**Background**

We rent robot hands and small grippers to laboratories and workshops. Customers jam them, drop them and leave them holding loads, and each hand is checked and repaired between hires. We need a miniature linear servo actuator to drive a finger's base knuckle: an electric push rod with its own controller, commanded over a serial line. We need 3,000 a year.

**Goals**

- 16 mm stroke, 90 N push and pull, 35 mm/s when lightly loaded.
- Position known at switch-on, and repeatable within 0.05 mm.
- A jammed finger must not damage the unit.
- If power is cut, the finger must yield to a person's hand, and a 90 N load must sink no faster than 20 mm/s.
- Our workshop can exchange the drive and electronics without disturbing the parts that guide and move the rod.
- A flat field of at least 6 × 9 mm on top for our asset mark.
- Cost to make: at most €180.

**Constraints**

- Body at most 75 mm long, 14 mm wide and 18 mm high, without rod and leads. Units sit side by side in the palm.
- Mass at most 50 g.
- The hand's metal saddle is 21.8 mm long, engages the underside 0.4 mm deep, and pulls the unit on with four M1.6 screws at 16 × 9.3 mm. It also carries heat away.
- The finger's link has a fork with a 4.4 mm gap and a 1.6 mm pin, and swings up to 10° off the rod's line.
- Supply 12 V, at most 12 W. Four loose leads (supply, ground, 3.3 V receive and transmit) end in a keyed plug of 1.25 mm pitch.
- Indoors, dry and dusty, 0 to 50 °C. It may move under full load for long spells.

The maker is a precision engineering firm with machining, gear cutting, sheet work, printing and electronics assembly. Its regular suppliers cover casting, moulding, extrusion, forging, stamping, surface treatment, and stock motors and bearings.

# The design

**What a jammed finger does to the rod**

The rated load is 90 N either way. At 10° the link adds 90 × tan 10° = 16 N sideways, worst with the rod out. A steady jam is set by the motor current, which I limit to 0.9 A. With the drive below, that makes 184 N at the rod, and I size the load path for it.

**Fitting 14 × 18 mm**

| Choice | Taken | Rejected |
|---|---|---|
| Layout | rod, screw, gears and motor on one line | motor beside the screw: bores of 8.5 and 10.1 mm, two 0.95 mm walls and 0.8 mm between make 21.3 mm, over 18 |
| Screw | ball screw 3 × 1, about 85% efficient | plain thread, about 50%: 2.2 mN m at the motor against 1.5 continuous, and it would hardly yield with power off |
| Gearing | two stages, 16:1 | one stage, 4:1: about 5 mN m; three stages, 64:1: 134,000 rpm at 35 mm/s |
| Position | potentiometer on the rod | counting motor turns: position unknown at switch-on |
| Body | aluminium | steel: the housing's 4.5 cm³ would weigh 35 g instead of 12 g and take the unit to about 60 g |

The board lies flat below the motor. Its top is 2.1 mm above the underside and the motor starts at 4.2 mm, which leaves 2.1 mm for components and the flat motor lead. The axis is therefore 9.2 mm up, in a body 12 × 15.7 mm.

**From 1.5 mN m to 90 N**

- Screw torque: 90 N × 1 mm / 2π / 0.85 = 16.9 mN m.
- Motor torque: 16.9 / 16 / 0.8 = 1.32 mN m. The brushless coreless motor, 10 × 17 mm, gives 1.5 continuous.
- Stall: 0.9 A × 3 mN m/A = 2.7 mN m, hence 184 N.
- Light load: with 0.8 V lost in diode, bridge and idling, 11.2 V / 3 mV·s = 3,730 rad/s, or 37 mm/s.
- Full load: 12 − 0.5 − 0.5 A × 6 Ω = 8.5 V, or 28 mm/s.

Each stage has a 9-tooth sun, three 9-tooth planets and a shared 27-tooth ring: 1 + 27/9 = 4. Module 0.3 is our finest hob. Nine teeth at a 25° flank need a shift of 1 − 9 sin² 25° / 2 = 0.196 to escape undercut; I use 0.2, with the planets 2.8 mm off the axis.

**Where the thrust goes**

Two angular contact bearings, 3 × 8 × 2.5 mm, back to back, hold the screw. Each bears 570 N static, and the 42 balls of the nut bear 450 N. A flatted tang passes only torque from the gears.

The slot that keeps the rod from turning opens the housing bore over 5.8 mm, so the bearings sit in a closed steel seat. Pulling loads go through this seat to a shoulder in the housing. Pushing loads go to a threaded retainer.

The rotor's magnet counts as about 30 kg at the rod, so a run into the end at 37 mm/s brings ½ × 30 × 0.037² = 20.5 mJ. A 1 mm rubber cushion lies 0.3 mm beyond each end of the stroke. I estimate a peak of 160 N with the motor's current off, below the stall load; the peak with it on has still to be worked out.

**Keeping the link's side pull off the balls**

With the rod out, its pin is 20.4 mm ahead of the middle of the front bush, and the guide ring on the nut is 10.05 mm behind it. The ring takes 16 × 20.4 / 10.05 = 32 N and the bush 48 N, or 3.6 MPa on 5 × 2.7 mm. The ring has 0.03 mm of play. With the rod out, the screw is slender enough to bend through half of that under about 3 N, so the balls see little side load.

The rod is 5 mm, bored to 3.4 mm from behind. Bending at the bush is 324 N mm / 9.4 mm³ = 34 MPa, and at the 4.3 mm thread relief inside the nut at most 192 / 4.8 = 40 MPa. A nylon carrier on the nut has a foot in the slot, which stops the rod turning.

**A body with grooves 50 mm deep**

The slot and the board's grooves run the housing's full length. Wire-eroding them in every body would strain the €180. An extrusion die gives them at once, and 3,000 bodies use 150 m of profile. The bores, ends, holes and saddle relief are then machined.

A separate front block holds the bush. A spigot centres it, and a dowel in a slot that points at the axis sets its angle without fighting the spigot. Its top recess takes a 7 × 10 mm film for the asset mark.

**Sensing, board and leads**

A two-finger wiper on the carrier bridges a resistive track and a collector on the board. Twelve bits over 18 mm give 0.0044 mm a step. No cable moves. The flat motor lead runs forward over the board to its plug. The four host leads leave through a moulded grommet, and a pull on them bears on the rear plate. A transistor on the board loads the motor when the rod is driven backwards.

**Pieces, materials and processes**

| Pieces | Material | Process and what it asks |
|---|---|---|
| Housing | aluminium 6061 | extruded, bored from the rear: bores grow rearward, but for the spigot's seat, bored from the front |
| Front block | aluminium 6061 | milled; spigot, guide bore and bush seat in one set-up |
| End plates | stainless 304 | laser-cut: flat |
| Push rod | stainless 303 | turned, milled, ground |
| Bearing seat, retainer, locknut | stainless 303 | turned |
| Bush, guide ring | phosphor bronze | turned |
| Nut carrier | PA6 | moulded, no undercuts |
| Wiper | phosphor bronze | stamped, bent, gilded |
| Ring gear | 42CrMo4 | turned, broached: end seats wider than the tooth roots |
| Sun, motor pinion | 42CrMo4 at 30 HRC | hobbed, no hardening |
| Planets | phosphor bronze | hobbed; run on hardened pins |
| Planet carriers | stainless 303 | turned, reamed |
| Motor adapter | aluminium 7075 | milled |
| Gear cover; thrust washers | spring steel | laser-cut; stamped |
| Cushions, cradle; motor pad | NBR; CR | laser-cut; die-cut |
| Board; film; top inset | FR4; PET; PC | reflowed; die-cut; die-cut |

Ball screw, bearings, motor, sensor strip, shim, pins, screws, grommet, motor socket and plugs are bought.

**Assembly and exchange**

1. Join rod, nut, carrier, screw and bearings into one unit. Slide it in from the rear and lock it with the retainer.
2. Build the gears into their ring, close it with the motor's adapter, and bond the board below.
3. Push this drive in from the rear. Draw the rod along until the tang drops into the output carrier.
4. Fit the rear plate with five screws. Its rubber pad is squeezed 0.4 mm and holds the drive forward.
5. Fit front block, front plate and four long screws, then the inset and the host plug.

For exchange, the five rear screws release motor, gears and board as one. The screw unit stays in place. The host plug has to come off its contacts to free the plate from the leads, and a new board needs its position calibrated again.

**Check against the brief**

| Target | Verdict |
|---|---|
| 16 mm stroke | met, with 0.3 mm to each cushion |
| 90 N push and pull | met by calculation with the link in line: 1.32 of 1.5 mN m |
| 35 mm/s lightly loaded | not shown: 37 mm/s has 6% in hand on an assumed 0.8 V of losses; 35 mm/s allows 1.4 V, to be measured along with the motor's constant |
| Known position | met: the wiper stays on its 18 mm track over the whole stroke |
| Repeats within 0.05 mm | to be tested |
| Survives a jam | to be tested; a steady jam puts 184 N on balls that bear 450 N static, but a hard stop at speed in mid-stroke meets no cushion, only the finger's own give, which must reach 2 × 20.5 mJ / (450 − 2 × 184) N = 0.5 mm at 450 N to spare the balls if the motor keeps pushing with its 184 N, so I need its stiffness from the buyer; a steady jam also asks 2.7 mN m of a motor that gives 1.5 continuous, so the controller cuts the current once the winding's thermistor reads 120 °C, and the test must show that the reading keeps up with a winding that may reach 125 °C; that cut also shorts the motor's phases, since with the 12 V still on the braking transistor acts only 2 V above it, at 14 V / 3 mV·s or 46 mm/s, and a held 90 N would sink too fast; with the phases shorted it drives the motor with 0.9 mN m at most, which is 0.3 A through the hot winding's 8.2 Ω, or 2.5 V and 8 mm/s |
| Yields without power; sinks at 20 mm/s at most | to be tested; estimate 16 mm/s |
| Drive exchange | met |
| Mark field | met, 7 × 10 mm |
| 75 × 14 × 18 mm | met: 66 × 12 × 15.7 mm over the screw heads |
| 50 g | met, under 40 g |
| Saddle, fork, plug | fork and plug met at nominal sizes; saddle met at its nominal 21.8 mm: the relief is 22.2 mm, since one of 21.8 mm would not take a saddle over size, and a saddle 0.2 mm over still leaves 0.2 mm; before release I need the buyer's word that none is longer than 22 mm, and the four screws have to keep the unit from shifting in the gap, which is to be tested at the 184 N of a jam; rod flats 4.2 mm, hole 1.7 mm; the fork may reach 2.1 mm behind its pin, where the flats end |
| 10° link | strength met by calculation: in a jam, bending, preload and pull at the thread relief make at most 82 + 55 + 34 = 171 MPa, and 303 yields at 190; full thrust to be tested, since friction at bush and ring adds about 8 N and takes the motor to 1.44 of 1.5 mN m; that friction has to be measured before release |
| 12 V, 12 W | met: 0.9 A plus 25 mA is 11.1 W |
| 0 to 50 °C under load | to be tested; winding estimated at 100 °C on the saddle, limit 125 °C |
| Indoor dust | to be tested |
| Drops; held loads | drops not shown: the shock on the balls has to be worked out from the buyer's drop height; holding 90 N met: at most 0.9 of 1.5 mN m |
| €180 | not costed, and the bought pieces need quotes first; served by the extruded housing and unhardened gears |

Trade-offs I accept:

- Speed falls to 28 mm/s under full load, and motor torque has only 12% in hand; whether it is enough with the link off line stays open.
- Nothing holds a load with the power off.
- Off its saddle, the unit can run under full load only about half the time.
- The rod has no boot, so fine dust can reach the bush. This stays open: if the bush wears in the dust test, the front needs a wiper ring.
- The foot's play lets the rod turn about 1.5° either way.
- The saddle's M1.6 threads leave 0.55 mm of wall at the sides.
- A failed gear or board means changing the whole bonded drive.

design.py (build123d, millimetres) builds the pieces and their assembly, and ends with product, the parts list, where each made piece names the folder of its shop programs. Its other words: bodies: what moves as one, the first standing still; joins: how the copies of a body hold; joints: a tree, each at 0 in the pose drawn; couples: gears, screws, belts and cables; cables: drawn only; order: each copy with the way it comes from, and how far; show: about six seconds of the product at work; stands: false if it is held, hung or bolted down; mounted: what a wall, door or bench holds; planet: wheels on a carrier; bends: pressed aside as the other moves; part_of: the larger machine; yearly: how many are made in a year; spec: the ratings, loads, sizes and flows of such a product; drives: what moves each axis; tools: tool points with their payload; unit: two parts of one bought reducer or screw. Part 1 of 2:

FILE: design.py
"""Miniature linear servo actuator: 16 mm stroke, 90 N, 35 mm/s, 12 V, serial command line."""

from math import acos, atan2, cos, degrees, pi, radians, sin, tan

from build123d import *


# Pieces are built along their own Z, which becomes the product's +x; their Y becomes up.
# Names that end in _AT are places along x from the front face, with the rod retracted.

# Body
WIDTH, HEIGHT, AXIS = 12, 15.7, 9.2
TOP, BOTTOM = HEIGHT - AXIS, -AXIS
TOP_CHAMFER, LOW_CHAMFER, FRONT_CHAMFER, EDGE_BREAK, LEAD_IN = 0.6, 0.2, 0.2, 0.1, 0.3
FRONT_PLATE_T, BLOCK_L, HOUSING_L, REAR_PLATE_T = 0.4, 13.8, 50, 0.8
BLOCK_AT = FRONT_PLATE_T
HOUSING_AT = BLOCK_AT + BLOCK_L
REAR_PLATE_AT = HOUSING_AT + HOUSING_L
LENGTH = REAR_PLATE_AT + REAR_PLATE_T
STROKE, OVERTRAVEL = 16, 0.3
PLAY, PRESS = 0.03, 0.03  # off a shaft that slides in, onto one that is pressed in
CLOSE = 0.02  # play of a pilot or a bonded seat
PIN_PRESS = 0.01  # off the hole for a ground 1 mm pin

# Clamp reliefs in the underside; inset and cross grooves on top of the front block
RELIEF_DEPTH = 0.4
BLOCK_RELIEF_AT, BLOCK_RELIEF_L = 4.3, 6.8
HOUSING_RELIEF_AT, HOUSING_RELIEF_L = 22.6, 22.2
# The host's 21.8 mm saddle has 0.2 mm free at each end of the long relief, and is drawn on by four M1.6, whose grip takes the thrust
MOUNT_D, MOUNT_PITCH, MOUNT_DEPTH, MOUNT_DRILL_DEPTH, MOUNT_ALONG, MOUNT_ACROSS = 1.6, 0.35, 3, 3.8, 16, 9.3
INSET_AT, RECESS_L, RECESS_W, RECESS_DEPTH, RECESS_R = 7.9, 7.2, 10.2, 0.3, 1
INSET_GAP, INSET_T = 0.1, 0.25
CROSS_GROOVE_W, CROSS_GROOVE_DEPTH = 1.8, 0.15
CROSS_GROOVE_PITCH = RECESS_L + CROSS_GROOVE_W
NOTCH_W, NOTCH_DEPTH = 3, 0.5

# End screws, M1.4 with the small heads of JCIS 10-70
SCREW_D, SCREW_PITCH, SCREW_HEAD_D, SCREW_HEAD_H = 1.4, 0.3, 2, 0.5
SCREW_X, SCREW_INSET, FIFTH_X, FIFTH_HEIGHT = 4.5, 1.9, 4.6, 5
CORNERS = [(-SCREW_X, TOP - SCREW_INSET), (SCREW_X, TOP - SCREW_INSET), (SCREW_X, BOTTOM + SCREW_INSET), (-SCREW_X, BOTTOM + SCREW_INSET)]
FIFTH_SCREW = (-FIFTH_X, BOTTOM + FIFTH_HEIGHT)
FRONT_SCREW_L, SHORT_SCREW_L = 18, 3
SCREW_HOLE_D, COUNTERSINK_D = 1.6, 2.1
TAP_DRILL_D, TAP_DEPTH, TAP_DRILL_DEPTH = 1.1, 4.4, 5.2

# Bores and channel, the same keyhole through block and housing
GUIDE_BORE, SEAT_BORE, RETAINER_D, DRIVE_BORE = 8.5, 9.5, 10, 10.1
CHANNEL_W, FLOOR_T, CHANNEL_R = 5.8, 1.2, 1.25
FLOOR = BOTTOM + FLOOR_T
GROOVE_W, GROOVE_H, GROOVE_R, MOUTH = 6.7, 1.2, 0.2, 0.2
BLOCK_MOUTH_H = 2 * CHANNEL_R + MOUTH
SPIGOT_D, SPIGOT_L, SPIGOT_DEPTH = DRIVE_BORE, 1, 1.2
DOWEL, DOWEL_D, DOWEL_L, DOWEL_DEPTH = (SCREW_X, -SCREW_X), 1.5, 4, 2.2
# The spigot centres the block; the dowel only clocks it, in a slot that points at the axis
DOWEL_SLOT_L, DOWEL_SLOT_W, DOWEL_SLOT_ANGLE = 1.7, DOWEL_D + PLAY, degrees(atan2(DOWEL[1], DOWEL[0]))
FINE_PITCH = 0.5  # of rod and retainer: short threads, whose flanks see under 25 MPa at stall

# Rod and bush
ROD_D, ROD_OUT, ROD_CHAMFER = 5, 4.6, 0.2
ROD_FLATS, ROD_FLAT_L, CROSS_HOLE_D, CROSS_HOLE_FROM_TIP = 4.2, 3.8, 1.7, 1.7  # for a 1.6 mm clevis pin
COLLAR_D, COLLAR_T, COLLAR_FLATS = 6.6, 0.5, 5.6
PILOT_D, PILOT_L, ROD_TAIL_L = 5.3, 0.8, 4  # the tail is pilot, relief and thread
ROD_RELIEF_D, ROD_RELIEF_W, ROD_BORE, ROD_BORE_DEPTH = 4.3, 0.9, 3.4, 18.7
BUSH_L, BUSH_SEAT, BUSH_NOSE_D, BUSH_NOSE_HOLE = 3, 6.5, 6, 6.3
BUSH_BORE = ROD_D  # sized again once the bush is pressed in
BUSH_FLANGE_D, BUSH_FLANGE_T, BUSH_FLANGE_HOLE, BUSH_FLANGE_DEPTH = 7.2, 0.5, 7.5, 0.6
# Cushions of 90 Shore A. The rotor counts as 30 kg at the rod: 20 mJ at full speed, which they stop in 0.3 mm with 160 N
CUSHION_D, CUSHION_HOLE, CUSHION_T = 8, 5.5, 1
BUSH_NOSE_L = FRONT_PLATE_T + BUSH_FLANGE_DEPTH - BUSH_FLANGE_T
COLLAR_AT = BUSH_L + CUSHION_T + OVERTRAVEL + STROKE
ROD_L = ROD_OUT + COLLAR_AT + COLLAR_T + ROD_TAIL_L

# Ball screw 3 x 1 and its nut, whose 42 balls bear 450 N static (ISO 3408-5)
TRACK_D, LEAD, TRACK_L, BALL_D, BALL_CIRCLE = 3, 1, 22, 0.6, 3.15
BALLS_A_TURN, BALL_TURNS, FIRST_BALL = 14, 3, 4.6
NUT_D, NUT_L, NUT_FLATS, NUT_BORE, NUT_THREAD_L = 8, 8, 7, 3.3, 4.2
NOSE_D, NOSE_L = COLLAR_D, 2.2
GUIDE_RING_SEAT, GUIDE_RING_L = 7.2, 2.5  # with the bush it takes the side load, so that the balls carry thrust only
SHOULDER_D, SHOULDER_T, JOURNAL_D = 4.4, 0.9, 3
LOCK_THREAD_L, LOCK_PITCH, LOCK_RUN_OUT = 1.8, 0.35, 0.5
TANG_D, TANG_FLATS, TANG_L = 2.4, 1.6, 1.4
NUT_AT = COLLAR_AT + COLLAR_T

# Angular contact bearings, back to back; each bears 570 N static along the axis (ISO 76). Their seat, retainer and locknut
BEARING_D, BEARING_W, BEARING_BALL, BEARING_BALLS = 8, 2.5, 1.2, 11
INNER_RING_D, OUTER_SHOULDER, OUTER_RING_BORE, RING_LAND = 4.9, 6.1, 6.6, 6.8
SEAT_WALL, SEAT_L, SEAT_HOLE, SEAT_RELIEF = 0.7, 5.4, 5.2, 0.15
RETAINER_L, RETAINER_SLOT_W, RETAINER_SLOT_DEPTH, RETAINER_RUN_OUT = LOCK_THREAD_L, 1.5, 0.6, 0.8
SHIM_D, SHIM_HOLE, SHIM_T = 4.5, 3.05, 0.1
LOCKNUT_FLATS, LOCKNUT_L = 4, 1.6
SEAT_AT = NUT_AT + NUT_L + OVERTRAVEL + CUSHION_T
BEARING_AT = SEAT_AT + SEAT_WALL
RETAINER_AT = BEARING_AT + 2 * BEARING_W
TRACK_AT = BEARING_AT - SHOULDER_T - TRACK_L

# Reducer: two planetary stages of 1 + 27 / 9 = 4, shut in by the cover and the motor's adapter
MODULE, PINION_TEETH, RING_TEETH = 0.3, 9, 27  # module 0.3 is the finest hob
PRESSURE_ANGLE, SHIFT, BACKLASH = 25, 0.2, 0.025
RING_SHIFT = 3 * SHIFT
STAGE_RATIO = 1 + RING_TEETH / PINION_TEETH
PINION_D, PINION_ROOT = 3.4, MODULE * (PINION_TEETH - 2.5 + 2 * SHIFT)
RING_TIP, RING_ROOT = 7.9, 9.1
PLANETS, ORBIT, FACE_W, END_FLOAT = 3, 2.8, 1.6, 0.1
PIN_D, PIN_L = 1, 2.5
CARRIER_D, CARRIER_T, SUN_STUB_D, TANG_PLAY = 7.7, 1, 2, 0.1
COVER_D, COVER_HOLE, COVER_T, COVER_SEAT = 9.1, 5, 0.3, 9.3
HUB_D, HUB_L, HUB_MOUTH = 4, COVER_T + END_FLOAT, 3.1
WASHER_HOLE, WASHER_T = 3.6, 0.1
STAGE_L = CARRIER_T + FACE_W + 2 * END_FLOAT + WASHER_T
SUN_W = FACE_W + END_FLOAT + WASHER_T
ADAPTER_D, ADAPTER_T = 9.2, 1.3
RIM_D, RIM_L = 10, 1.8  # turned down, since the adapter swells it
LUG_W, LUG_DROP, LUG_R = 5.5, 5.1, 0.5
RING_AT = RETAINER_AT + RETAINER_L
OUTPUT_STAGE_AT = RING_AT + HUB_L
FIRST_STAGE_AT = OUTPUT_STAGE_AT + STAGE_L
ADAPTER_AT = FIRST_STAGE_AT + STAGE_L
MOTOR_AT = ADAPTER_AT + ADAPTER_T
RING_L = MOTOR_AT - RING_AT
THREAD_AT, DRIVE_BORE_AT = RETAINER_AT - RETAINER_RUN_OUT, RING_AT - EDGE_BREAK

# Brushless coreless motor 10 x 17, its flat lead, and the pad behind it
MOTOR_D, MOTOR_L, MOTOR_NOSE_D, MOTOR_NOSE_L = 10, 17, 3.5, 1
MOTOR_HOLES, MOTOR_HOLE_DEPTH = [(-3.1, 0), (3.1, 0)], 2
MOTOR_SCREW_L, COUNTERBORE_D, COUNTERBORE_DEPTH = 2, 2.2, 0.7
SHAFT_D, SHAFT_FLAT, SHAFT_OUT, SHAFT_IN = 1, 0.85, 3, 16.2
MAGNET_D, MAGNET_FROM, MAGNET_L, AIR_GAP = 4.5, 3, 10, 0.2
TAIL_W, TAIL_T, TAIL_FROM_END, TAIL_HEIGHT, TAIL_DROP_L, OUTLET = 2, 0.15, 2.5, 3.75, 1.4, 0.4
PAD_D, PAD_T = 5, 2.5
MOTOR_END_AT = MOTOR_AT + MOTOR_L

# Driver board, socket and leads; the board lies flat, with the product's axes, and its tongue bears on the block's front wall
BOARD_W, BOARD_T, BOARD_R, TONGUE_W, TONGUE_L, BOARD_SQUEEZE = 6.4, 0.8, 0.5, 3.2, 12, 0.2
FILM_W, FILM_T = 6.2, 0.1
GROMMET_HOLE, GROMMET_NOSE, LEAD_CIRCLE = 2.8, 0.2, 1.1
GROMMET_FLANGE_W, GROMMET_FLANGE_T, GROMMET_FOOT_L = 4, 0.6, 1.2
BOARD_AT, BOARD_TOP = BUSH_L, FLOOR_T + FILM_T + BOARD_T
BOARD_L = REAR_PLATE_AT - GROMMET_FOOT_L + BOARD_SQUEEZE - BOARD_AT
FLARE_END = TONGUE_L + (BOARD_W - TONGUE_W) / 2
FILM_L = BOARD_L - FLARE_END
CRADLE_AT, CRADLE_W, CRADLE_T, CRADLE_FLOOR, CRADLE_GROOVE = 38.8, 5.2, 2, 1.3, TAIL_W + 0.4
CRADLE_R = (DRIVE_BORE - PLAY) / 2 - BOARD_SQUEEZE
MOTOR_SOCKET_AT, MOTOR_SOCKET = 30.4, (2, 4.4, 0.6)  # Hirose BM23
MOTOR_PLUG, STIFFENER = (1.4, 3.4, 0.45), (2.6, 4.6, 0.3)
KEY_W, KEY_H = 0.6, 0.15
LEAD_PAD_AT, LEAD_PAD_PITCH, LEAD_D = 60.2, 1.1, 0.7
HOST_PLUG_AT, HOST_PLUG, HOST_PITCH = 104, (4, 6.8, 3.2), 1.25  # Molex PicoBlade

# The leads outside
LEAD_HEIGHT, LEAD_RISE, LEAD_FAN_AT = 3.8, 13, 72.5

# Nut carrier, wiper, and the sensor strip on the board
MOULD_PLAY, NOSE_PLAY, FOOT_R, NUT_CARRIER_T = 0.3, 0.15, 0.4, COLLAR_T + NOSE_L
WIPER_SCREW_D, WIPER_SCREW_L, WIPER_SCREW_HEAD, WIPER_PILOT, WIPER_SCREW_Y = 1.2, 2.5, 1.8, 0.95, -4.9
WIPER_W, WIPER_T, WIPER_R, WIPER_HOLE, WIPER_TAB = 2.6, 0.1, 0.3, 1.3, 1
WIPER_BEND, WIPER_ARM, WIPER_TIP_BEND, WIPER_TIP = 86, 5.2, 45, 1.5
WIPER_FREE = 4.5  # degrees by which the arm is set further down than it sits
FINGER_W, FINGER_ROOT = 0.8, 1
WIPER_SEAT_W, WIPER_SEAT_DEPTH = 2.8, 0.2
STRIP_AT, STRIP_L, STRIP_W, STRIP_T = 8.5, 19.5, 3, 0.2
FILM_TRACK_FROM, FILM_TRACK_L, FILM_TRACK_W, FILM_TRACK_T = 0.5, 18, 1.1, 0.03
STRIP_PAD_L, STRIP_PAD_W, STRIP_PAD_PITCH = 0.6, 0.6, 1
FINGER_PITCH = WIPER_W - FINGER_W
WIPER_DROP = AXIS + WIPER_SCREW_Y - (BOARD_TOP + STRIP_T + FILM_TRACK_T)
WIPER_ROOT = WIPER_DROP - WIPER_ARM * cos(radians(WIPER_BEND)) - WIPER_R - WIPER_T

UP = (Align.CENTER, Align.CENTER, Align.MIN)
DOWN = (Align.CENTER, Align.CENTER, Align.MAX)
ABOVE = (Align.CENTER, Align.MIN)
BELOW = (Align.CENTER, Align.MAX)
FROM_END = (Align.MIN, Align.CENTER, Align.MIN)

OUTLINE = [
    (WIDTH / 2 - TOP_CHAMFER, TOP), (WIDTH / 2, TOP - TOP_CHAMFER), (WIDTH / 2, BOTTOM + LOW_CHAMFER), (WIDTH / 2 - LOW_CHAMFER, BOTTOM),
    (LOW_CHAMFER - WIDTH / 2, BOTTOM), (-WIDTH / 2, BOTTOM + LOW_CHAMFER), (-WIDTH / 2, TOP - TOP_CHAMFER), (TOP_CHAMFER - WIDTH / 2, TOP),
]
BOARD_EDGE = [
    (BOARD_L, BOARD_W / 2), (FLARE_END, BOARD_W / 2), (TONGUE_L, TONGUE_W / 2), (0, TONGUE_W / 2),
    (0, -TONGUE_W / 2), (TONGUE_L, -TONGUE_W / 2), (FLARE_END, -BOARD_W / 2), (BOARD_L, -BOARD_W / 2),
]


def polar(radius, angle):
    return radius * cos(radians(angle)), radius * sin(radians(angle))


PIN_PLACES = [polar(ORBIT, k * 360 / PLANETS) for k in range(PLANETS)]


def body_section():
    with BuildSketch() as section:
        Polygon(*reversed(OUTLINE), align=None)
    return section.sketch


def half_section(*corners):
    """The section of a round piece, from corners given as (diameter, z)."""
    with BuildSketch(Plane.XZ) as section:
        with BuildLine():
            Polyline(*[(d / 2, z) for d, z in corners], close=True)
        make_face()
    return section.sketch


def rims(part, *places):
    """The circular edges at each (diameter, z)."""
    circles = part.edges().filter_by(GeomType.CIRCLE)
    return [e for e in circles for d, z in places if abs(2 * e.radius - d) < 1e-4 and abs(e.arc_center.Z - z) < 1e-4]


def end_edges(part, z):
    """The outer edges of the end face at z."""
    return max(part.faces().filter_by(Plane.XY).filter_by_position(Axis.Z, z - 1e-4, z + 1e-4), key=lambda f: f.area).outer_wire().edges()


def half_tooth(teeth, shift, thinning, radius):
    """Half the angle that an involute tooth takes up at a radius."""
    pressure = radians(PRESSURE_ANGLE)
    local = acos(min(1, MODULE * teeth / 2 * cos(pressure) / radius))
    thickness = MODULE * (pi / 2 + 2 * shift * tan(pressure)) - thinning
    return degrees(thickness / (MODULE * teeth) + tan(pressure) - pressure - tan(local) + local)


def toothed_outline(teeth, shift, thinning, root_d, tip_d):
    """Involute teeth, the first on +X; below the base circle the flanks run straight to the root."""
    root, tip = root_d / 2, tip_d / 2
    start = max(root, MODULE * teeth / 2 * cos(radians(PRESSURE_ANGLE)))
    radii = [start, (start + tip) / 2, tip]

    def flank(k, side, radius):
        return polar(radius, k * 360 / teeth + side * half_tooth(teeth, shift, thinning, radius))

    with BuildSketch() as outline:
        with BuildLine():
            for k in range(teeth):
                for side in (-1, 1):
                    ThreePointArc(*[flank(k, side, r) for r in radii])
                    if start > root:
                        Line(flank(k, side, root), flank(k, side, start))
                RadiusArc(flank(k, -1, tip), flank(k, 1, tip), -tip)
                RadiusArc(flank(k, 1, root), flank(k + 1, -1, root), -root)
        make_face()
    return outline.sketch


def pinion_outline():
    return toothed_outline(PINION_TEETH, SHIFT, BACKLASH, PINION_ROOT, PINION_D)


def flatted_round(d, flats):
    with BuildSketch() as section:
        Circle(d / 2)
        Rectangle(flats, d, mode=Mode.INTERSECT)
    return section.sketch


def shaft_section(play=0):
    """The motor's shaft at its flat, which faces +X."""
    with BuildSketch() as section:
        Circle((SHAFT_D + play) / 2)
        with Locations((SHAFT_FLAT - SHAFT_D / 2 + play / 2, 0)):
            Rectangle(SHAFT_D, 2 * SHAFT_D, align=(Align.MIN, Align.CENTER), mode=Mode.SUBTRACT)
    return section.sketch


def mouth(width, height, radius, z):
    """The lead-in of a channel on the floor, in the end face at z."""
    with BuildSketch(Plane.XY.offset(z)) as section:
        with Locations((0, FLOOR + height / 2)):
            RectangleRounded(width + 2 * MOUTH, height + 2 * MOUTH, radius + MOUTH)
    return section.sketch


def washer(d, hole, t):
    with BuildPart() as part:
        with BuildSketch():
            Circle(d / 2)
            Circle(hole / 2, mode=Mode.SUBTRACT)
        extrude(amount=t)
    return part.part


# ---- Case


def make_housing():
    seat, thread, ring = (x - HOUSING_AT for x in (SEAT_AT, THREAD_AT, DRIVE_BORE_AT))
    with BuildPart() as part:
        extrude(body_section(), amount=HOUSING_L)
        chamfer(end_edges(part, 0) + end_edges(part, HOUSING_L), EDGE_BREAK)
        bores = half_section(
            (0, 0), (SPIGOT_D + 2 * LEAD_IN, 0), (SPIGOT_D, LEAD_IN), (SPIGOT_D, SPIGOT_DEPTH), (GUIDE_BORE, SPIGOT_DEPTH),
            (GUIDE_BORE, seat), (SEAT_BORE, seat), (SEAT_BORE, thread), (RETAINER_D, thread), (RETAINER_D, ring), (DRIVE_BORE, ring),
            (DRIVE_BORE, HOUSING_L - LEAD_IN), (DRIVE_BORE + 2 * LEAD_IN, HOUSING_L), (0, HOUSING_L),
        )
        revolve(bores, Axis.Z, mode=Mode.SUBTRACT)
        with BuildSketch():  # channel for the carrier's foot, with grooves for the board
            with Locations((0, FLOOR)):
                RectangleRounded(GROOVE_W, GROOVE_H, GROOVE_R, align=ABOVE)
                Rectangle(CHANNEL_W, -FLOOR, align=ABOVE)
        extrude(amount=HOUSING_L, mode=Mode.SUBTRACT)
        extrude(mouth(GROOVE_W, GROOVE_H, GROOVE_R, HOUSING_L), amount=-MOUTH, taper=45, mode=Mode.SUBTRACT)
        with Locations((0, BOTTOM, HOUSING_RELIEF_AT - HOUSING_AT)):
            Box(WIDTH, 2 * RELIEF_DEPTH, HOUSING_RELIEF_L, align=UP, mode=Mode.SUBTRACT)
        relief = Plane((0, BOTTOM + RELIEF_DEPTH, HOUSING_RELIEF_AT - HOUSING_AT + HOUSING_RELIEF_L / 2), x_dir=(0, 0, 1), z_dir=(0, 1, 0))
        with Locations(relief), GridLocations(MOUNT_ALONG, MOUNT_ACROSS, 2, 2):
            Cylinder(MOUNT_D / 2, MOUNT_DEPTH, align=UP, mode=Mode.SUBTRACT)
            Cylinder((MOUNT_D - MOUNT_PITCH) / 2, MOUNT_DRILL_DEPTH, align=UP, mode=Mode.SUBTRACT)
        with Locations(*CORNERS):
            Cylinder(SCREW_D / 2, TAP_DEPTH, align=UP, mode=Mode.SUBTRACT)
            Cylinder(TAP_DRILL_D / 2, TAP_DRILL_DEPTH, align=UP, mode=Mode.SUBTRACT)
        with Locations(DOWEL):
            Cylinder(DOWEL_D / 2, DOWEL_DEPTH, align=UP, mode=Mode.SUBTRACT)
        with Locations(*[(x, y, HOUSING_L) for x, y in (*CORNERS, FIFTH_SCREW)]):
            Cylinder(SCREW_D / 2, TAP_DEPTH, align=DOWN, mode=Mode.SUBTRACT)
            Cylinder(TAP_DRILL_D / 2, TAP_DRILL_DEPTH, align=DOWN, mode=Mode.SUBTRACT)
    return part.part


def make_front_block():
    wall, end = BUSH_L - BLOCK_AT, BLOCK_L + SPIGOT_L
    with BuildPart() as part:
        extrude(body_section(), amount=BLOCK_L)
        chamfer(end_edges(part, BLOCK_L), EDGE_BREAK)
        with Locations((0, 0, BLOCK_L)):
            Cylinder((SPIGOT_D - PLAY) / 2, SPIGOT_L, align=UP)
        chamfer(rims(part, (SPIGOT_D - PLAY, end)), EDGE_BREAK)
        bores = half_section(
            (0, 0), (BUSH_FLANGE_HOLE, 0), (BUSH_FLANGE_HOLE, BUSH_FLANGE_DEPTH), (BUSH_SEAT, BUSH_FLANGE_DEPTH), (BUSH_SEAT, wall),
            (GUIDE_BORE, wall), (GUIDE_BORE, end - LEAD_IN), (GUIDE_BORE + 2 * LEAD_IN, end), (0, end),
        )
        revolve(bores, Axis.Z, mode=Mode.SUBTRACT)
        with BuildSketch(Plane.XY.offset(wall)):
            with Locations((0, FLOOR)):
                RectangleRounded(CHANNEL_W, -FLOOR, CHANNEL_R, align=ABOVE)
        extrude(amount=end - wall, mode=Mode.SUBTRACT)
        extrude(mouth(CHANNEL_W, BLOCK_MOUTH_H, CHANNEL_R, BLOCK_L), amount=-MOUTH, taper=45, mode=Mode.SUBTRACT)
        with Locations(*CORNERS):
            Cylinder(SCREW_HOLE_D / 2, BLOCK_L, align=UP, mode=Mode.SUBTRACT)
        with BuildSketch(Plane.XY.offset(BLOCK_L)):
            with Locations(DOWEL):
                SlotOverall(DOWEL_SLOT_L, DOWEL_SLOT_W, rotation=DOWEL_SLOT_ANGLE)
        extrude(amount=-DOWEL_DEPTH, mode=Mode.SUBTRACT)
        with Locations((0, BOTTOM, BLOCK_RELIEF_AT - BLOCK_AT)):
            Box(WIDTH, 2 * RELIEF_DEPTH, BLOCK_RELIEF_L, align=UP, mode=Mode.SUBTRACT)
        top = Plane((0, TOP, INSET_AT - BLOCK_AT), x_dir=(0, 0, 1), z_dir=(0, 1, 0))
        with BuildSketch(top):
            with GridLocations(CROSS_GROOVE_PITCH, 0, 2, 1):
                Rectangle(CROSS_GROOVE_W, WIDTH)
        extrude(amount=-CROSS_GROOVE_DEPTH, mode=Mode.SUBTRACT)
        with BuildSketch(top):
            RectangleRounded(RECESS_L, RECESS_W, RECESS_R)
        extrude(amount=-RECESS_DEPTH, mode=Mode.SUBTRACT)
    return part.part


def make_front_plate():
    with BuildPart() as part:
        extrude(body_section(), amount=FRONT_PLATE_T)
        chamfer(end_edges(part, 0), FRONT_CHAMFER)
        Hole(BUSH_NOSE_HOLE / 2)
        with Locations(*CORNERS):
            Hole(SCREW_HOLE_D / 2)
    return part.part


def make_rear_plate():
    with BuildPart() as part:
        extrude(body_section(), amount=REAR_PLATE_T)
        with BuildSketch():  # notch in the top edge
            with Locations((0, TOP)):
                SlotOverall(NOTCH_W, 2 * NOTCH_DEPTH)
        extrude(amount=REAR_PLATE_T, mode=Mode.SUBTRACT)
        with Locations((0, BOTTOM + LEAD_HEIGHT)):
            Hole(GROMMET_HOLE / 2)
        with Locations(FIFTH_SCREW):
            Hole(SCREW_HOLE_D / 2)
        with Locations(*[(x, y, REAR_PLATE_T) for x, y in CORNERS]):
            CounterSinkHole(SCREW_HOLE_D / 2, COUNTERSINK_D / 2, counter_sink_angle=90)
    return part.part


def make_top_inset():
    with BuildPart() as part:
        with BuildSketch():
            RectangleRounded(RECESS_L - 2 * INSET_GAP, RECESS_W - 2 * INSET_GAP, RECESS_R)
        extrude(amount=INSET_T)
    return part.part


def make_rod_bush():
    flange_end, seat = BUSH_NOSE_L + BUSH_FLANGE_T, BUSH_SEAT + PRESS
    with BuildPart() as part:
        revolve(half_section(
            (BUSH_BORE, 0), (BUSH_NOSE_D, 0), (BUSH_NOSE_D, BUSH_NOSE_L), (BUSH_FLANGE_D, BUSH_NOSE_L),
            (BUSH_FLANGE_D, flange_end), (seat, flange_end), (seat, BUSH_L), (BUSH_BORE, BUSH_L),
        ), Axis.Z)
        chamfer(rims(part, (seat, BUSH_L), (BUSH_BORE, BUSH_L)), LEAD_IN)
    return part.part


def make_end_cushion():
    return washer(CUSHION_D, CUSHION_HOLE, CUSHION_T)


# ---- Rod, nut and position sensor


def make_push_rod():
    shank, pilot, collar = ROD_D - PLAY, PILOT_D - CLOSE, ROD_OUT + COLLAR_AT
    seat = collar + COLLAR_T
    relief = seat + PILOT_L
    with BuildPart() as part:
        revolve(half_section(
            (0, 0), (shank, 0), (shank, collar), (COLLAR_D, collar), (COLLAR_D, seat), (pilot, seat), (pilot, relief), (ROD_RELIEF_D, relief),
            (ROD_RELIEF_D, relief + ROD_RELIEF_W), (ROD_D, relief + ROD_RELIEF_W), (ROD_D, ROD_L),
            (ROD_BORE, ROD_L), (ROD_BORE, ROD_L - ROD_BORE_DEPTH), (0, ROD_L - ROD_BORE_DEPTH - ROD_BORE / 2 / tan(radians(59))),
        ), Axis.Z)
        chamfer(rims(part, (shank, 0)), ROD_CHAMFER)
        chamfer(rims(part, (ROD_D, ROD_L)), LEAD_IN)
        with GridLocations(ROD_FLATS + ROD_D, 0, 2, 1):
            Box(ROD_D, ROD_D, ROD_FLAT_L, align=UP, mode=Mode.SUBTRACT)
        with Locations((0, 0, collar)), GridLocations(COLLAR_FLATS + ROD_D, 0, 2, 1):  # key the nut carrier square to the cross hole
            Box(ROD_D, COLLAR_D, COLLAR_T, align=UP, mode=Mode.SUBTRACT)
        with Locations(*[Plane((side * ROD_FLATS / 2, 0, CROSS_HOLE_FROM_TIP), z_dir=(side, 0, 0)) for side in (-1, 1)]):
            CounterSinkHole(CROSS_HOLE_D / 2, CROSS_HOLE_D / 2 + EDGE_BREAK, counter_sink_angle=90)
    return part.part


def make_ball_screw():
    journal = TRACK_L + SHOULDER_T
    tang = journal + 2 * BEARING_W + LOCK_THREAD_L
    with BuildPart() as groove:  # one turn of the ball track
        with BuildLine() as path:
            Helix(LEAD, LEAD, BALL_CIRCLE / 2)
        with BuildSketch(Plane.XZ):
            with Locations((BALL_CIRCLE / 2, 0)):
                Circle((BALL_D + PLAY) / 2)
        sweep(path=path.line, is_frenet=True)
    with BuildPart() as part:
        Cylinder(TRACK_D / 2, TRACK_L, rotation=(0, 0, 90), align=UP)
        for turn in range(-1, int(TRACK_L / LEAD) + 1):
            with Locations((0, 0, turn * LEAD)):
                add(groove.part, mode=Mode.SUBTRACT)
        with Locations((0, 0, TRACK_L)):
            Cylinder(SHOULDER_D / 2, SHOULDER_T, align=UP)
        with Locations((0, 0, journal)):
            Cylinder(JOURNAL_D / 2, tang - journal, align=UP)
        extrude(Pos(0, 0, tang) * flatted_round(TANG_D, TANG_FLATS), amount=TANG_L)
        chamfer(rims(part, (JOURNAL_D, tang)), EDGE_BREAK)
        chamfer(end_edges(part, tang + TANG_L), LEAD_IN)
    return part.part


def make_ball_nut():
    phase, step, counterbore = (NUT_AT + FIRST_BALL - TRACK_AT) / LEAD, NUT_L - GUIDE_RING_L, PILOT_L + EDGE_BREAK
    turns = [k / BALLS_A_TURN for k in range(BALLS_A_TURN * BALL_TURNS)]
    with BuildPart() as part:
        revolve(half_section(
            (PILOT_D, 0), (NOSE_D, 0), (NOSE_D, NOSE_L), (NUT_D, NOSE_L), (NUT_D, step), (GUIDE_RING_SEAT, step), (GUIDE_RING_SEAT, NUT_L),
            (NUT_BORE, NUT_L), (NUT_BORE, NUT_THREAD_L), (ROD_D, NUT_THREAD_L), (ROD_D, counterbore), (PILOT_D, counterbore),
        ), Axis.Z)
        chamfer(rims(part, (PILOT_D, 0), (NOSE_D, 0), (GUIDE_RING_SEAT, NUT_L)), EDGE_BREAK)
        with Locations((0, 0, NOSE_L)), GridLocations(NUT_FLATS + NUT_D, 0, 2, 1):  # for a spanner
            Box(NUT_D, NUT_D, step - NOSE_L, align=UP, mode=Mode.SUBTRACT)
        with Locations(*[(*polar(BALL_CIRCLE / 2, 360 * (phase + t)), FIRST_BALL + t * LEAD) for t in turns]):
            Sphere(BALL_D / 2)  # the loaded balls, without their returns
    return part.part


def make_guide_ring():
    outside = GUIDE_BORE - PLAY
    with BuildPart() as part:
        add(washer(outside, GUIDE_RING_SEAT + CLOSE, GUIDE_RING_L))
        chamfer(rims(part, (outside, 0), (outside, GUIDE_RING_L)), MOUTH)  # rides over the joint between housing and block
        chamfer(rims(part, (GUIDE_RING_SEAT + CLOSE, 0)), EDGE_BREAK)
    return part.part


def make_nut_carrier():
    sole = WIPER_SCREW_Y - WIPER_ROOT
    with BuildPart() as part:
        with BuildSketch():
            Circle((GUIDE_BORE - MOULD_PLAY) / 2)
            RectangleRounded(CHANNEL_W - MOULD_PLAY, -sole, FOOT_R, align=BELOW)
            add(flatted_round(COLLAR_D + NOSE_PLAY, COLLAR_FLATS + NOSE_PLAY), mode=Mode.SUBTRACT)
            with Locations((0, WIPER_SCREW_Y)):
                Circle(WIPER_PILOT / 2, mode=Mode.SUBTRACT)
        extrude(amount=NUT_CARRIER_T)
        chamfer(end_edges(part, 0) + end_edges(part, NUT_CARRIER_T), LEAD_IN)  # rides over the joint between housing and block
        with Locations((0, 0, COLLAR_T)):  # round behind the collar, so the nut may end at any angle
            Cylinder((NOSE_D + NOSE_PLAY) / 2, NOSE_L, align=UP, mode=Mode.SUBTRACT)
        with BuildSketch():  # seat that keeps the wiper square
            with Locations((0, sole)):
                Rectangle(WIPER_SEAT_W, WIPER_ROOT + WIPER_TAB + NOSE_PLAY, align=ABOVE)
        extrude(amount=WIPER_SEAT_DEPTH, mode=Mode.SUBTRACT)
    return part.part


def make_wiper():
    """The tab lies in XY round its screw hole; two fingers bridge the track and the collector."""
    middle = WIPER_R + WIPER_T / 2
    with BuildPart() as part:
        with BuildSketch(Plane.XZ):
            with BuildLine():
                tab = Line((-WIPER_TAB, WIPER_T / 2), (WIPER_ROOT, WIPER_T / 2))
                root = JernArc(tab @ 1, tab % 1, middle, WIPER_BEND)
                arm = PolarLine(root @ 1, WIPER_ARM, WIPER_BEND)
                knuckle = JernArc(arm @ 1, arm % 1, middle, WIPER_TIP_BEND)
                PolarLine(knuckle @ 1, WIPER_TIP, WIPER_BEND + WIPER_TIP_BEND)
            trace(line_width=WIPER_T)
        extrude(amount=WIPER_W / 2, both=True)
        Hole(WIPER_HOLE / 2)
        slit = WIPER_W - 2 * FINGER_W
        along_arm = Plane((WIPER_ROOT, 0, WIPER_R + WIPER_T), x_dir=(cos(radians(WIPER_BEND)), 0, sin(radians(WIPER_BEND))), z_dir=(sin(radians(WIPER_BEND)), 0, -cos(radians(WIPER_BEND))))
        with BuildSketch(along_arm):
            with Locations((FINGER_ROOT + WIPER_ARM, 0)):
                SlotOverall(2 * WIPER_ARM, slit)
        extrude(amount=WIPER_TAB, both=True, mode=Mode.SUBTRACT)
    return part.part


def make_sensor_strip():
    """Bonded on the board, and soldered to it by three plated pads round its rear edge."""
    with BuildPart() as part:
        Box(STRIP_L, STRIP_W, STRIP_T, align=FROM_END)
        with BuildSketch(Plane.XY.offset(STRIP_T)):
            with Locations((FILM_TRACK_FROM + FILM_TRACK_L / 2, 0)), GridLocations(0, FINGER_PITCH, 1, 2):
                Rectangle(FILM_TRACK_L, FILM_TRACK_W)
            with Locations((STRIP_L - STRIP_PAD_L / 2, 0)), GridLocations(0, STRIP_PAD_PITCH, 1, 3):
                Rectangle(STRIP_PAD_L, STRIP_PAD_W)
        extrude(amount=FILM_TRACK_T)
    return part.part


# ---- Thrust bearings

BEARING_CIRCLE = (JOURNAL_D + BEARING_D) / 2


def make_bearing_inner_ring():
    with BuildPart() as part:
        add(washer(INNER_RING_D, JOURNAL_D, BEARING_W))
        with Locations((0, 0, BEARING_W / 2)):
            Torus(BEARING_CIRCLE / 2, (BEARING_BALL + PLAY) / 2, mode=Mode.SUBTRACT)
    return part.part


def make_bearing_outer_ring():
    """Open toward z = 0; the high shoulder, which takes the thrust, lies at the other face."""
    with BuildPart() as part:
        add(washer(BEARING_D, OUTER_SHOULDER, BEARING_W))
        Cylinder(OUTER_RING_BORE / 2, BEARING_W / 2, align=UP, mode=Mode.SUBTRACT)
        chamfer(rims(part, (BEARING_D, 0), (BEARING_D, BEARING_W)), 2 * EDGE_BREAK)
        with Locations((0, 0, BEARING_W / 2)):
            Torus(BEARING_CIRCLE / 2, BEARING_BALL / 2 - PLAY, mode=Mode.SUBTRACT)
            with PolarLocations(BEARING_CIRCLE / 2, BEARING_BALLS, start_angle=90):
                Sphere(BEARING_BALL / 2)  # the balls, without their cage
    return part.part


def make_bearing_seat():
    outside, relief = SEAT_BORE - PLAY, SEAT_WALL - SEAT_RELIEF
    with BuildPart() as part:
        revolve(half_section(
            (SEAT_HOLE, 0), (outside, 0), (outside, SEAT_L), (BEARING_D, SEAT_L), (BEARING_D, SEAT_WALL),
            (RING_LAND, SEAT_WALL), (RING_LAND, relief), (SEAT_HOLE, relief),
        ), Axis.Z)
        chamfer(rims(part, (outside, 0)), EDGE_BREAK)
        chamfer(rims(part, (BEARING_D, SEAT_L)), LEAD_IN)
    return part.part


def make_retainer():
    with BuildPart() as part:
        add(washer(RETAINER_D, RING_LAND, RETAINER_L))
        chamfer(rims(part, (RETAINER_D, 0), (RETAINER_D, RETAINER_L), (RING_LAND, RETAINER_L)), LEAD_IN)
        with Locations((0, 0, RETAINER_L)), PolarLocations(0, 2, angular_range=180):  # for a four-pronged tube key
            Box(RETAINER_D, RETAINER_SLOT_W, RETAINER_SLOT_DEPTH, align=DOWN, mode=Mode.SUBTRACT)
    return part.part


def make_shim():
    return washer(SHIM_D, SHIM_HOLE, SHIM_T)


def make_locknut():
    with BuildPart() as part:
        with BuildSketch():
            RegularPolygon(LOCKNUT_FLATS / 2, 6, major_radius=False)
            Circle(JOURNAL_D / 2, mode=Mode.SUBTRACT)
        extrude(amount=LOCKNUT_L)
    return part.part


# ---- Reducer and motor


def make_ring_gear():
    outside, rim, seat = DRIVE_BORE - PLAY, RING_L - RIM_L, RING_L - ADAPTER_T
    with BuildPart() as part:
        revolve(half_section(
            (COVER_SEAT, 0), (outside, 0), (outside, rim), (RIM_D, rim), (RIM_D, RING_L),
            (ADAPTER_D, RING_L), (ADAPTER_D, seat), (0, seat), (0, COVER_T), (COVER_SEAT, COVER_T),
        ), Axis.Z)
        chamfer(rims(part, (outside, 0), (ADAPTER_D, RING_L)), EDGE_BREAK)
        with BuildSketch(Plane.XY.offset(seat)):  # notch for the adapter's lug
            Rectangle(CHANNEL_W, outside, align=BELOW)
        extrude(amount=ADAPTER_T, mode=Mode.SUBTRACT)
        extrude(toothed_outline(RING_TEETH, RING_SHIFT, -BACKLASH, RING_TIP, RING_ROOT), amount=RING_L, mode=Mode.SUBTRACT)
    return part.part


def make_gear_cover():
    return washer(COVER_D, COVER_HOLE, COVER_T)


def make_planet():
    with BuildPart() as part:
        extrude(pinion_outline(), amount=FACE_W)
        Hole((PIN_D + PLAY) / 2)
    return part.part


def make_motor_pinion():
    with BuildPart() as part:
        extrude(pinion_outline(), amount=FACE_W)
        extrude(shaft_section(CLOSE), amount=FACE_W, mode=Mode.SUBTRACT)
    return part.part


def make_sun_gear():
    with BuildPart() as part:
        extrude(pinion_outline(), amount=SUN_W)
        with Locations((0, 0, SUN_W)):
            Cylinder((SUN_STUB_D + PRESS) / 2, CARRIER_T, align=UP)
        chamfer(rims(part, (SUN_STUB_D + PRESS, SUN_W + CARRIER_T)), EDGE_BREAK)
    return part.part


def carrier_disc():
    with BuildPart() as part:
        Cylinder(CARRIER_D / 2, CARRIER_T, align=UP)
        chamfer(rims(part, (CARRIER_D, 0)), EDGE_BREAK)
        with Locations(*PIN_PLACES):
            Hole((PIN_D - PIN_PRESS) / 2)
    return part.part


def make_first_carrier():
    with BuildPart() as part:
        add(carrier_disc())
        Hole(SUN_STUB_D / 2)
    return part.part


def make_output_carrier():
    """Its hub reaches through the cover, and a cone leads the screw's tang into it."""
    with BuildPart() as part:
        Cylinder(HUB_D / 2, HUB_L, align=UP)
        with Locations((0, 0, HUB_L)):
            add(carrier_disc())
        with Locations(-Plane.XY):
            CounterSinkHole((TANG_FLATS + TANG_PLAY) / 2 - EDGE_BREAK, HUB_MOUTH / 2, counter_sink_angle=90)
        extrude(flatted_round(TANG_D + TANG_PLAY, TANG_FLATS + TANG_PLAY), amount=HUB_L + CARRIER_T, mode=Mode.SUBTRACT)
    return part.part


def make_thrust_washer():
    return washer(CARRIER_D, WASHER_HOLE, WASHER_T)


def make_motor_adapter():
    """Pressed into the ring gear. Its lug clocks the motor to the ring, and keys both in the housing's channel."""
    with BuildPart() as part:
        with BuildSketch() as outline:
            Circle((ADAPTER_D + PRESS) / 2)
            Rectangle(LUG_W, LUG_DROP, align=BELOW)
            fillet(outline.vertices().filter_by(lambda v: abs(abs(v.X) - LUG_W / 2) < 1e-4), LUG_R)
        extrude(amount=ADAPTER_T)
        chamfer(end_edges(part, 0), MOUTH)
        Hole(MOTOR_NOSE_D / 2)
        with Locations(-Plane.XY), Locations(*MOTOR_HOLES):
            CounterBoreHole(SCREW_HOLE_D / 2, COUNTERBORE_D / 2, COUNTERBORE_DEPTH)
    return part.part


def make_motor_stator():
    """Can, iron sleeve, winding and bearing caps as one; the mounting face is at z = 0."""
    can, nose, sleeve, bore = MOTOR_D, MOTOR_NOSE_D - PLAY, SHAFT_D + PLAY, MAGNET_D + 2 * AIR_GAP
    front, rear = MAGNET_FROM - END_FLOAT, MAGNET_FROM + MAGNET_L + END_FLOAT
    with BuildPart() as part:
        revolve(half_section(
            (sleeve, -MOTOR_NOSE_L), (nose, -MOTOR_NOSE_L), (nose, 0), (can, 0), (can, MOTOR_L), (sleeve, MOTOR_L),
            (sleeve, rear), (bore, rear), (bore, front), (sleeve, front),
        ), Axis.Z)
        chamfer(rims(part, (can, 0), (can, MOTOR_L), (nose, -MOTOR_NOSE_L)), LEAD_IN)
        with Locations(*MOTOR_HOLES):
            Cylinder(SCREW_D / 2, MOTOR_HOLE_DEPTH, align=UP, mode=Mode.SUBTRACT)
        with Locations((0, -can / 2, MOTOR_L - TAIL_FROM_END)):  # outlet of the flat lead
            Box(TAIL_W, OUTLET, OUTLET, mode=Mode.SUBTRACT)
    return part.part


def make_motor_rotor():
    """Shaft and magnet."""
    with BuildPart() as part:
        extrude(Pos(0, 0, -SHAFT_OUT) * shaft_section(), amount=FACE_W)
        with Locations((0, 0, FACE_W - SHAFT_OUT)):
            Cylinder(SHAFT_D / 2, SHAFT_OUT - FACE_W + SHAFT_IN, align=UP)
        chamfer(end_edges(part, -SHAFT_OUT), EDGE_BREAK)
        with Locations((0, 0, MAGNET_FROM)):
            Cylinder(MAGNET_D / 2, MAGNET_L, align=UP)
    return part.part


def make_motor_pad():
    with BuildPart() as part:
        Cylinder(PAD_D / 2, PAD_T, align=UP)
    return part.part


# ---- Board, plugs and grommet


def make_driver_board():
    with BuildPart() as part:
        with BuildSketch() as outline:
            Polygon(*BOARD_EDGE, align=None)
            fillet(outline.vertices(), BOARD_R)
        extrude(amount=BOARD_T)
    return part.part


def make_board_cradle():
    """Bonds the board under the ring gear and holds it down on the floor; the motor's lead runs in its groove."""
    axis = AXIS - BOARD_TOP
    with BuildPart() as part:
        with BuildSketch():
            Rectangle(CRADLE_W, axis, align=ABOVE)
            with Locations((0, axis)):
                Circle(CRADLE_R, mode=Mode.SUBTRACT)
            with Locations((0, CRADLE_FLOOR)):
                Rectangle(CRADLE_GROOVE, axis, align=ABOVE, mode=Mode.SUBTRACT)
        extrude(amount=CRADLE_T)
    return part.part


def make_insulating_film():
    with BuildPart() as part:
        with BuildSketch():
            RectangleRounded(FILM_L, FILM_W, BOARD_R, align=(Align.MIN, Align.CENTER))
        extrude(amount=FILM_T)
    return part.part


def make_motor_plug():
    """On the stiffened end of the motor's flat lead, which reaches the socket one way round only."""
    with BuildPart() as part:
        Box(*STIFFENER, align=UP)
        Box(*MOTOR_PLUG, align=DOWN)
    return part.part


def make_motor_socket():
    length, width, depth = MOTOR_PLUG
    with BuildPart() as part:
        Box(*MOTOR_SOCKET, align=UP)
        with Locations((0, 0, MOTOR_SOCKET[2])):
            Box(length - PRESS, width, depth, align=DOWN, mode=Mode.SUBTRACT)
    return part.part


def make_host_plug():
    length, width, height = HOST_PLUG
    with BuildPart() as part:
        Box(length, width, height, align=FROM_END)
        with Locations((0, width / 4, height)):  # lets it in one way only
            Box(length, KEY_W, KEY_H, align=FROM_END)
        with Locations((length, 0, height / 2)), GridLocations(0, HOST_PITCH, 1, 4):
            Box(length, LEAD_D, LEAD_D, mode=Mode.SUBTRACT)
    return part.part


def make_grommet():
    """Moulded onto the four leads, so that a pull on them bears on the rear plate; its foot keeps the board against the front block."""
    sole, nose = BOARD_TOP - BOARD_T - LEAD_HEIGHT, REAR_PLATE_T + GROMMET_NOSE
    with BuildPart() as part:
        with Locations((0, sole)):
            Box(GROMMET_FLANGE_W, GROMMET_FLANGE_W / 2 - sole, GROMMET_FLANGE_T, align=(*ABOVE, Align.MAX))
            Box(GROMMET_FLANGE_W, BOARD_T, GROMMET_FOOT_L, align=(*ABOVE, Align.MAX))
        Cylinder(GROMMET_HOLE / 2, nose, align=UP)
        chamfer(rims(part, (GROMMET_HOLE, nose)), GROMMET_NOSE)
        with PolarLocations(LEAD_CIRCLE / 2, 4, start_angle=45):
            Hole(LEAD_D / 2)
    return part.part


# ---- Screws and pins


def cross_recess(head_d, z):
    """The two crossed vee slots of a Phillips recess, sunk from z."""
    with BuildPart() as part:
        with Locations((0, 0, z)):
            Cone(0.15 * head_d, 0.35 * head_d, 0.22 * head_d, align=DOWN)
        with BuildSketch(Plane.XY.offset(z)):
            with PolarLocations(0, 2, angular_range=180):
                Rectangle(head_d, 0.18 * head_d)
        extrude(amount=-head_d, mode=Mode.INTERSECT)
    return part.part


def pan_screw(d, length, head_d):
    with BuildPart() as part:
        Cylinder(head_d / 2, SCREW_HEAD_H, align=UP)
        fillet(rims(part, (head_d, SCREW_HEAD_H)), 0.7 * SCREW_HEAD_H)
        Cylinder(d / 2, length, align=DOWN)
        chamfer(rims(part, (d, -length)), EDGE_BREAK)
        add(cross_recess(head_d, SCREW_HEAD_H), mode=Mode.SUBTRACT)
    return part.part


def make_front_screw():
    return pan_screw(SCREW_D, FRONT_SCREW_L, SCREW_HEAD_D)


def make_rear_screw():
    return pan_screw(SCREW_D, SHORT_SCREW_L, SCREW_HEAD_D)


def make_motor_screw():
    return pan_screw(SCREW_D, MOTOR_SCREW_L, SCREW_HEAD_D)


def make_wiper_screw():
    return pan_screw(WIPER_SCREW_D, WIPER_SCREW_L, WIPER_SCREW_HEAD)


def make_flush_screw():
    rim = (COUNTERSINK_D - SCREW_HEAD_D) / 2
    with BuildPart() as part:
        revolve(half_section(
            (0, 0), (SCREW_HEAD_D, 0), (SCREW_HEAD_D, -rim), (SCREW_D, (SCREW_D - COUNTERSINK_D) / 2), (SCREW_D, -SHORT_SCREW_L), (0, -SHORT_SCREW_L),
        ), Axis.Z)
        chamfer(rims(part, (SCREW_D, -SHORT_SCREW_L)), EDGE_BREAK)
        add(cross_recess(SCREW_HEAD_D, 0), mode=Mode.SUBTRACT)
    return part.part


def pin(d, length):
    with BuildPart() as part:
        Cylinder(d / 2, length, align=UP)
        chamfer(rims(part, (d, 0), (d, length)), EDGE_BREAK)
    return part.part


def make_planet_pin():
    return pin(PIN_D, PIN_L)


def make_dowel():
    return pin(DOWEL_D, DOWEL_L)


def along(x, place=(0, 0)):
    """Lays a piece's Z along the body at x, on the screw's axis or at a place beside it."""
    return Plane((x, place[0], AXIS + place[1]), x_dir=(0, 1, 0), z_dir=(1, 0, 0)).location

FACING_FRONT = Rot(0, 180, 0)
STAGES_AT = (FIRST_STAGE_AT, OUTPUT_STAGE_AT)
WIPER_AT = COLLAR_AT + WIPER_SEAT_DEPTH - WIPER_T

if __name__ == "__main__":
    front_screw, flush_screw, motor_screw = make_front_screw(), make_flush_screw(), make_motor_screw()
    inner_ring, outer_ring, cushion = make_bearing_inner_ring(), make_bearing_outer_ring(), make_end_cushion()
    planet, planet_pin, thrust_washer = make_planet(), make_planet_pin(), make_thrust_washer()
    assembly = Compound(children=[
        along(HOUSING_AT) * make_housing(),  # Housing-1
        along(BLOCK_AT) * make_front_block(),  # Front block-1
        along(0) * make_front_plate(),  # Front plate-1
        along(REAR_PLATE_AT) * make_rear_plate(),  # Rear plate-1
        Pos(INSET_AT, 0, HEIGHT - RECESS_DEPTH) * make_top_inset(),  # Top inset-1
        along(HOUSING_AT - DOWEL_L / 2, DOWEL) * make_dowel(),  # Dowel-1
        *[along(0, corner) * FACING_FRONT * front_screw for corner in CORNERS],  # Front screw
        *[along(LENGTH, corner) * flush_screw for corner in CORNERS],  # Flush screw
        along(LENGTH, FIFTH_SCREW) * make_rear_screw(),  # Rear screw-1
        along(0) * make_rod_bush(),  # Rod bush-1
        *[along(x) * cushion for x in (BUSH_L, SEAT_AT - CUSHION_T)],  # End cushion
        along(-ROD_OUT) * make_push_rod(),  # Push rod-1
        along(NUT_AT) * make_ball_nut(),  # Ball nut-1
        along(NUT_AT + NUT_L - GUIDE_RING_L) * make_guide_ring(),  # Guide ring-1
        along(COLLAR_AT) * make_nut_carrier(),  # Nut carrier-1
        along(WIPER_AT, (0, WIPER_SCREW_Y)) * Rot(0, 0, -90) * make_wiper(),  # Wiper-1
        along(WIPER_AT, (0, WIPER_SCREW_Y)) * FACING_FRONT * make_wiper_screw(),  # Wiper screw-1
        along(TRACK_AT) * make_ball_screw(),  # Ball screw-1
        along(SEAT_AT) * make_bearing_seat(),  # Bearing seat-1
        *[along(BEARING_AT + k * BEARING_W) * inner_ring for k in range(2)],  # Bearing inner ring
        *[place * outer_ring for place in (along(BEARING_AT), along(RETAINER_AT) * FACING_FRONT)],  # Bearing outer ring
        along(RETAINER_AT) * make_retainer(),  # Retainer-1
        along(RETAINER_AT) * make_shim(),  # Shim-1
        along(RETAINER_AT + SHIM_T) * make_locknut(),  # Locknut-1
        along(RING_AT) * make_ring_gear(),  # Ring gear-1
        along(RING_AT) * make_gear_cover(),  # Gear cover-1
        along(RING_AT) * make_output_carrier(),  # Output carrier-1
        along(FIRST_STAGE_AT) * make_first_carrier(),  # First carrier-1
        along(FIRST_STAGE_AT - SUN_W) * make_sun_gear(),  # Sun gear-1
        along(MOTOR_AT - SHAFT_OUT) * make_motor_pinion(),  # Motor pinion-1
        *[along(x, place) * planet_pin for x in STAGES_AT for place in PIN_PLACES],  # Planet pin
        *[along(x + CARRIER_T + END_FLOAT, place) * planet for x in STAGES_AT for place in PIN_PLACES],  # Planet
        *[along(x + STAGE_L - WASHER_T) * thrust_washer for x in STAGES_AT],  # Thrust washer
        along(ADAPTER_AT) * make_motor_adapter(),  # Motor adapter-1
        *[along(ADAPTER_AT + COUNTERBORE_DEPTH, hole) * FACING_FRONT * motor_screw for hole in MOTOR_HOLES],  # Motor screw
        along(MOTOR_AT) * make_motor_stator(),  # Motor stator-1
        along(MOTOR_AT) * make_motor_rotor(),  # Motor rotor-1
        along(REAR_PLATE_AT - PAD_T) * make_motor_pad(),  # Motor pad-1
        Pos(BOARD_AT + FLARE_END, 0, FLOOR_T) * make_insulating_film(),  # Insulating film-1
        Pos(BOARD_AT, 0, FLOOR_T + FILM_T) * make_driver_board(),  # Driver board-1
        Pos(STRIP_AT, 0, BOARD_TOP) * make_sensor_strip(),  # Sensor strip-1
        along(CRADLE_AT, (0, BOTTOM + BOARD_TOP)) * make_board_cradle(),  # Board cradle-1
        Pos(MOTOR_SOCKET_AT, 0, BOARD_TOP) * make_motor_socket(),  # Motor socket-1
        Pos(MOTOR_SOCKET_AT, 0, BOARD_TOP + MOTOR_SOCKET[2]) * make_motor_plug(),  # Motor plug-1
        along(REAR_PLATE_AT, (0, BOTTOM + LEAD_HEIGHT)) * make_grommet(),  # Grommet-1
        Pos(HOST_PLUG_AT, 0, 0) * make_host_plug(),  # Host plug-1
    ])

REARWARD, FORWARD, UPWARD, DOWNWARD = [1, 0, 0], [-1, 0, 0], [0, 0, 1], [0, 0, -1]


def copies(name, first, last):
    return [f"{name}-{k}" for k in range(first, last + 1)]


def made(name, material, finish, **more):
    return {name: {"folder": name.lower().replace(" ", "_"), "material": material, "finish": finish, **more}}


def bought(name, what, material, finish, grams, **more):
    return {name: {"bought": what, "material": material, "finish": finish, "grams": grams, **more}}


def thread(male, d, pitch, start, end, place=(0, 0)):
    return {"male": male, "d": d, "pitch": pitch, "from": [*place, start], "to": [*place, end]}


def hinge(name, on, x, place=(0, 0)):
    return {"name": name, "type": "hinge", "on": on, "moves": name, "at": [x, place[0], AXIS + place[1]], "axis": REARWARD}


def put(what, way, travel):
    return {"put": what if isinstance(what, list) else [what], "from": way, "travel": travel}


def wire(d, colour, *points):
    return {"d": d, "finish": f"{colour} plastic", "through": [["frame", list(at), list(way)] for at, way in points]}


def host_lead(colour, pad, clock, row):
    """From its pad out under the motor, through the grommet, into a rising row and down to the plug."""
    y, z = polar(LEAD_CIRCLE / 2, clock)
    rising = (cos(radians(LEAD_RISE)), 0, sin(radians(LEAD_RISE)))
    fan = LEAD_HEIGHT + (LEAD_FAN_AT - LENGTH - 1) * tan(radians(LEAD_RISE)) + row * LEAD_D
    return wire(
        LEAD_D, colour,
        ((LEAD_PAD_AT, pad * LEAD_PAD_PITCH, BOARD_TOP + LEAD_D / 2), REARWARD),
        ((REAR_PLATE_AT - GROMMET_FLANGE_T, y, LEAD_HEIGHT + z), REARWARD),
        ((LENGTH + GROMMET_NOSE, y, LEAD_HEIGHT + z), REARWARD),
        ((LEAD_FAN_AT, y, fan), rising),
        ((HOST_PLUG_AT, pad * HOST_PITCH, HOST_PLUG[2] / 2), REARWARD),
    )


def motor_lead():
    """The flat lead: down out of the can, forward under the reducer, through the cradle and over the controller, and down to its plug."""
    outlet, can = MOTOR_END_AT - TAIL_FROM_END, AXIS - MOTOR_D / 2 + OUTLET / 2
    plug, low = MOTOR_SOCKET_AT + STIFFENER[0] / 2, BOARD_TOP + MOTOR_SOCKET[2] + TAIL_T / 2
    return wire(
        TAIL_T, "orange",
        ((outlet, 0, can), DOWNWARD),
        ((outlet - (can - TAIL_HEIGHT), 0, TAIL_HEIGHT), FORWARD),
        ((CRADLE_AT, 0, TAIL_HEIGHT), FORWARD),
        ((plug + TAIL_DROP_L, 0, TAIL_HEIGHT), FORWARD),
        ((plug, 0, low), FORWARD),
    )


# Screw, bearings, motor and sensor strip are ordered to these sizes and ratings from makers of such units
BALL_SCREW = "ball screw 3 x 1, right hand, 200 N, ends machined, with nut 8 x 8, greased"
BEARING = "angular contact ball bearing 3 x 8 x 2.5, 30 degrees, greased, in pairs matched back to back with 10 N of preload"
MOTOR = ("brushless coreless motor 10 x 17 with Hall sensors, thermistor and flat lead, "
         "12 V 1 A 4 W, 38000 rpm, 6 Ohm, 3 mNm/A, 1.5 mNm continuous, winding to 125 C")
PLANET_NAMES = [f"planet {k + 1}" for k in range(2 * PLANETS)]
PLANET_RATIO = -RING_TEETH / PINION_TEETH

product = {
    "name": "Miniature linear servo actuator, 16 mm stroke",
    "yearly": 3000,
    "part_of": "robot hand",
    "pieces": {
        **made("Housing", "aluminium 6061-T6", "brushed aluminium",
               threads=[thread(False, RETAINER_D, FINE_PITCH, DRIVE_BORE_AT - HOUSING_AT, THREAD_AT - HOUSING_AT)]),
        **made("Front block", "aluminium 6061-T6", "brushed aluminium"),
        **made("Front plate", "stainless steel 304", "stainless steel"),
        **made("Rear plate", "stainless steel 304", "polished stainless steel"),
        **made("Top inset", "PC", "dark grey plastic"),
        **made("Rod bush", "phosphor bronze", "bronze"),
        **made("End cushion", "rubber NBR", "black rubber"),
        **made("Push rod", "stainless steel 303", "stainless steel"),
        **made("Guide ring", "phosphor bronze", "bronze"),
        **made("Nut carrier", "PA6", "white plastic"),
        **made("Wiper", "phosphor bronze", "gold", flexible=True),
        **made("Bearing seat", "stainless steel 303", "stainless steel"),
        **made("Retainer", "stainless steel 303", "stainless steel", threads=[thread(True, RETAINER_D, FINE_PITCH, 0, RETAINER_L)]),
        **made("Locknut", "stainless steel 303", "stainless steel"),
        **made("Ring gear", "alloy steel 42CrMo4", "steel"),
        **made("Gear cover", "spring steel", "steel"),
        **made("Planet", "phosphor bronze", "bronze"),
        **made("Sun gear", "alloy steel 42CrMo4", "steel"),
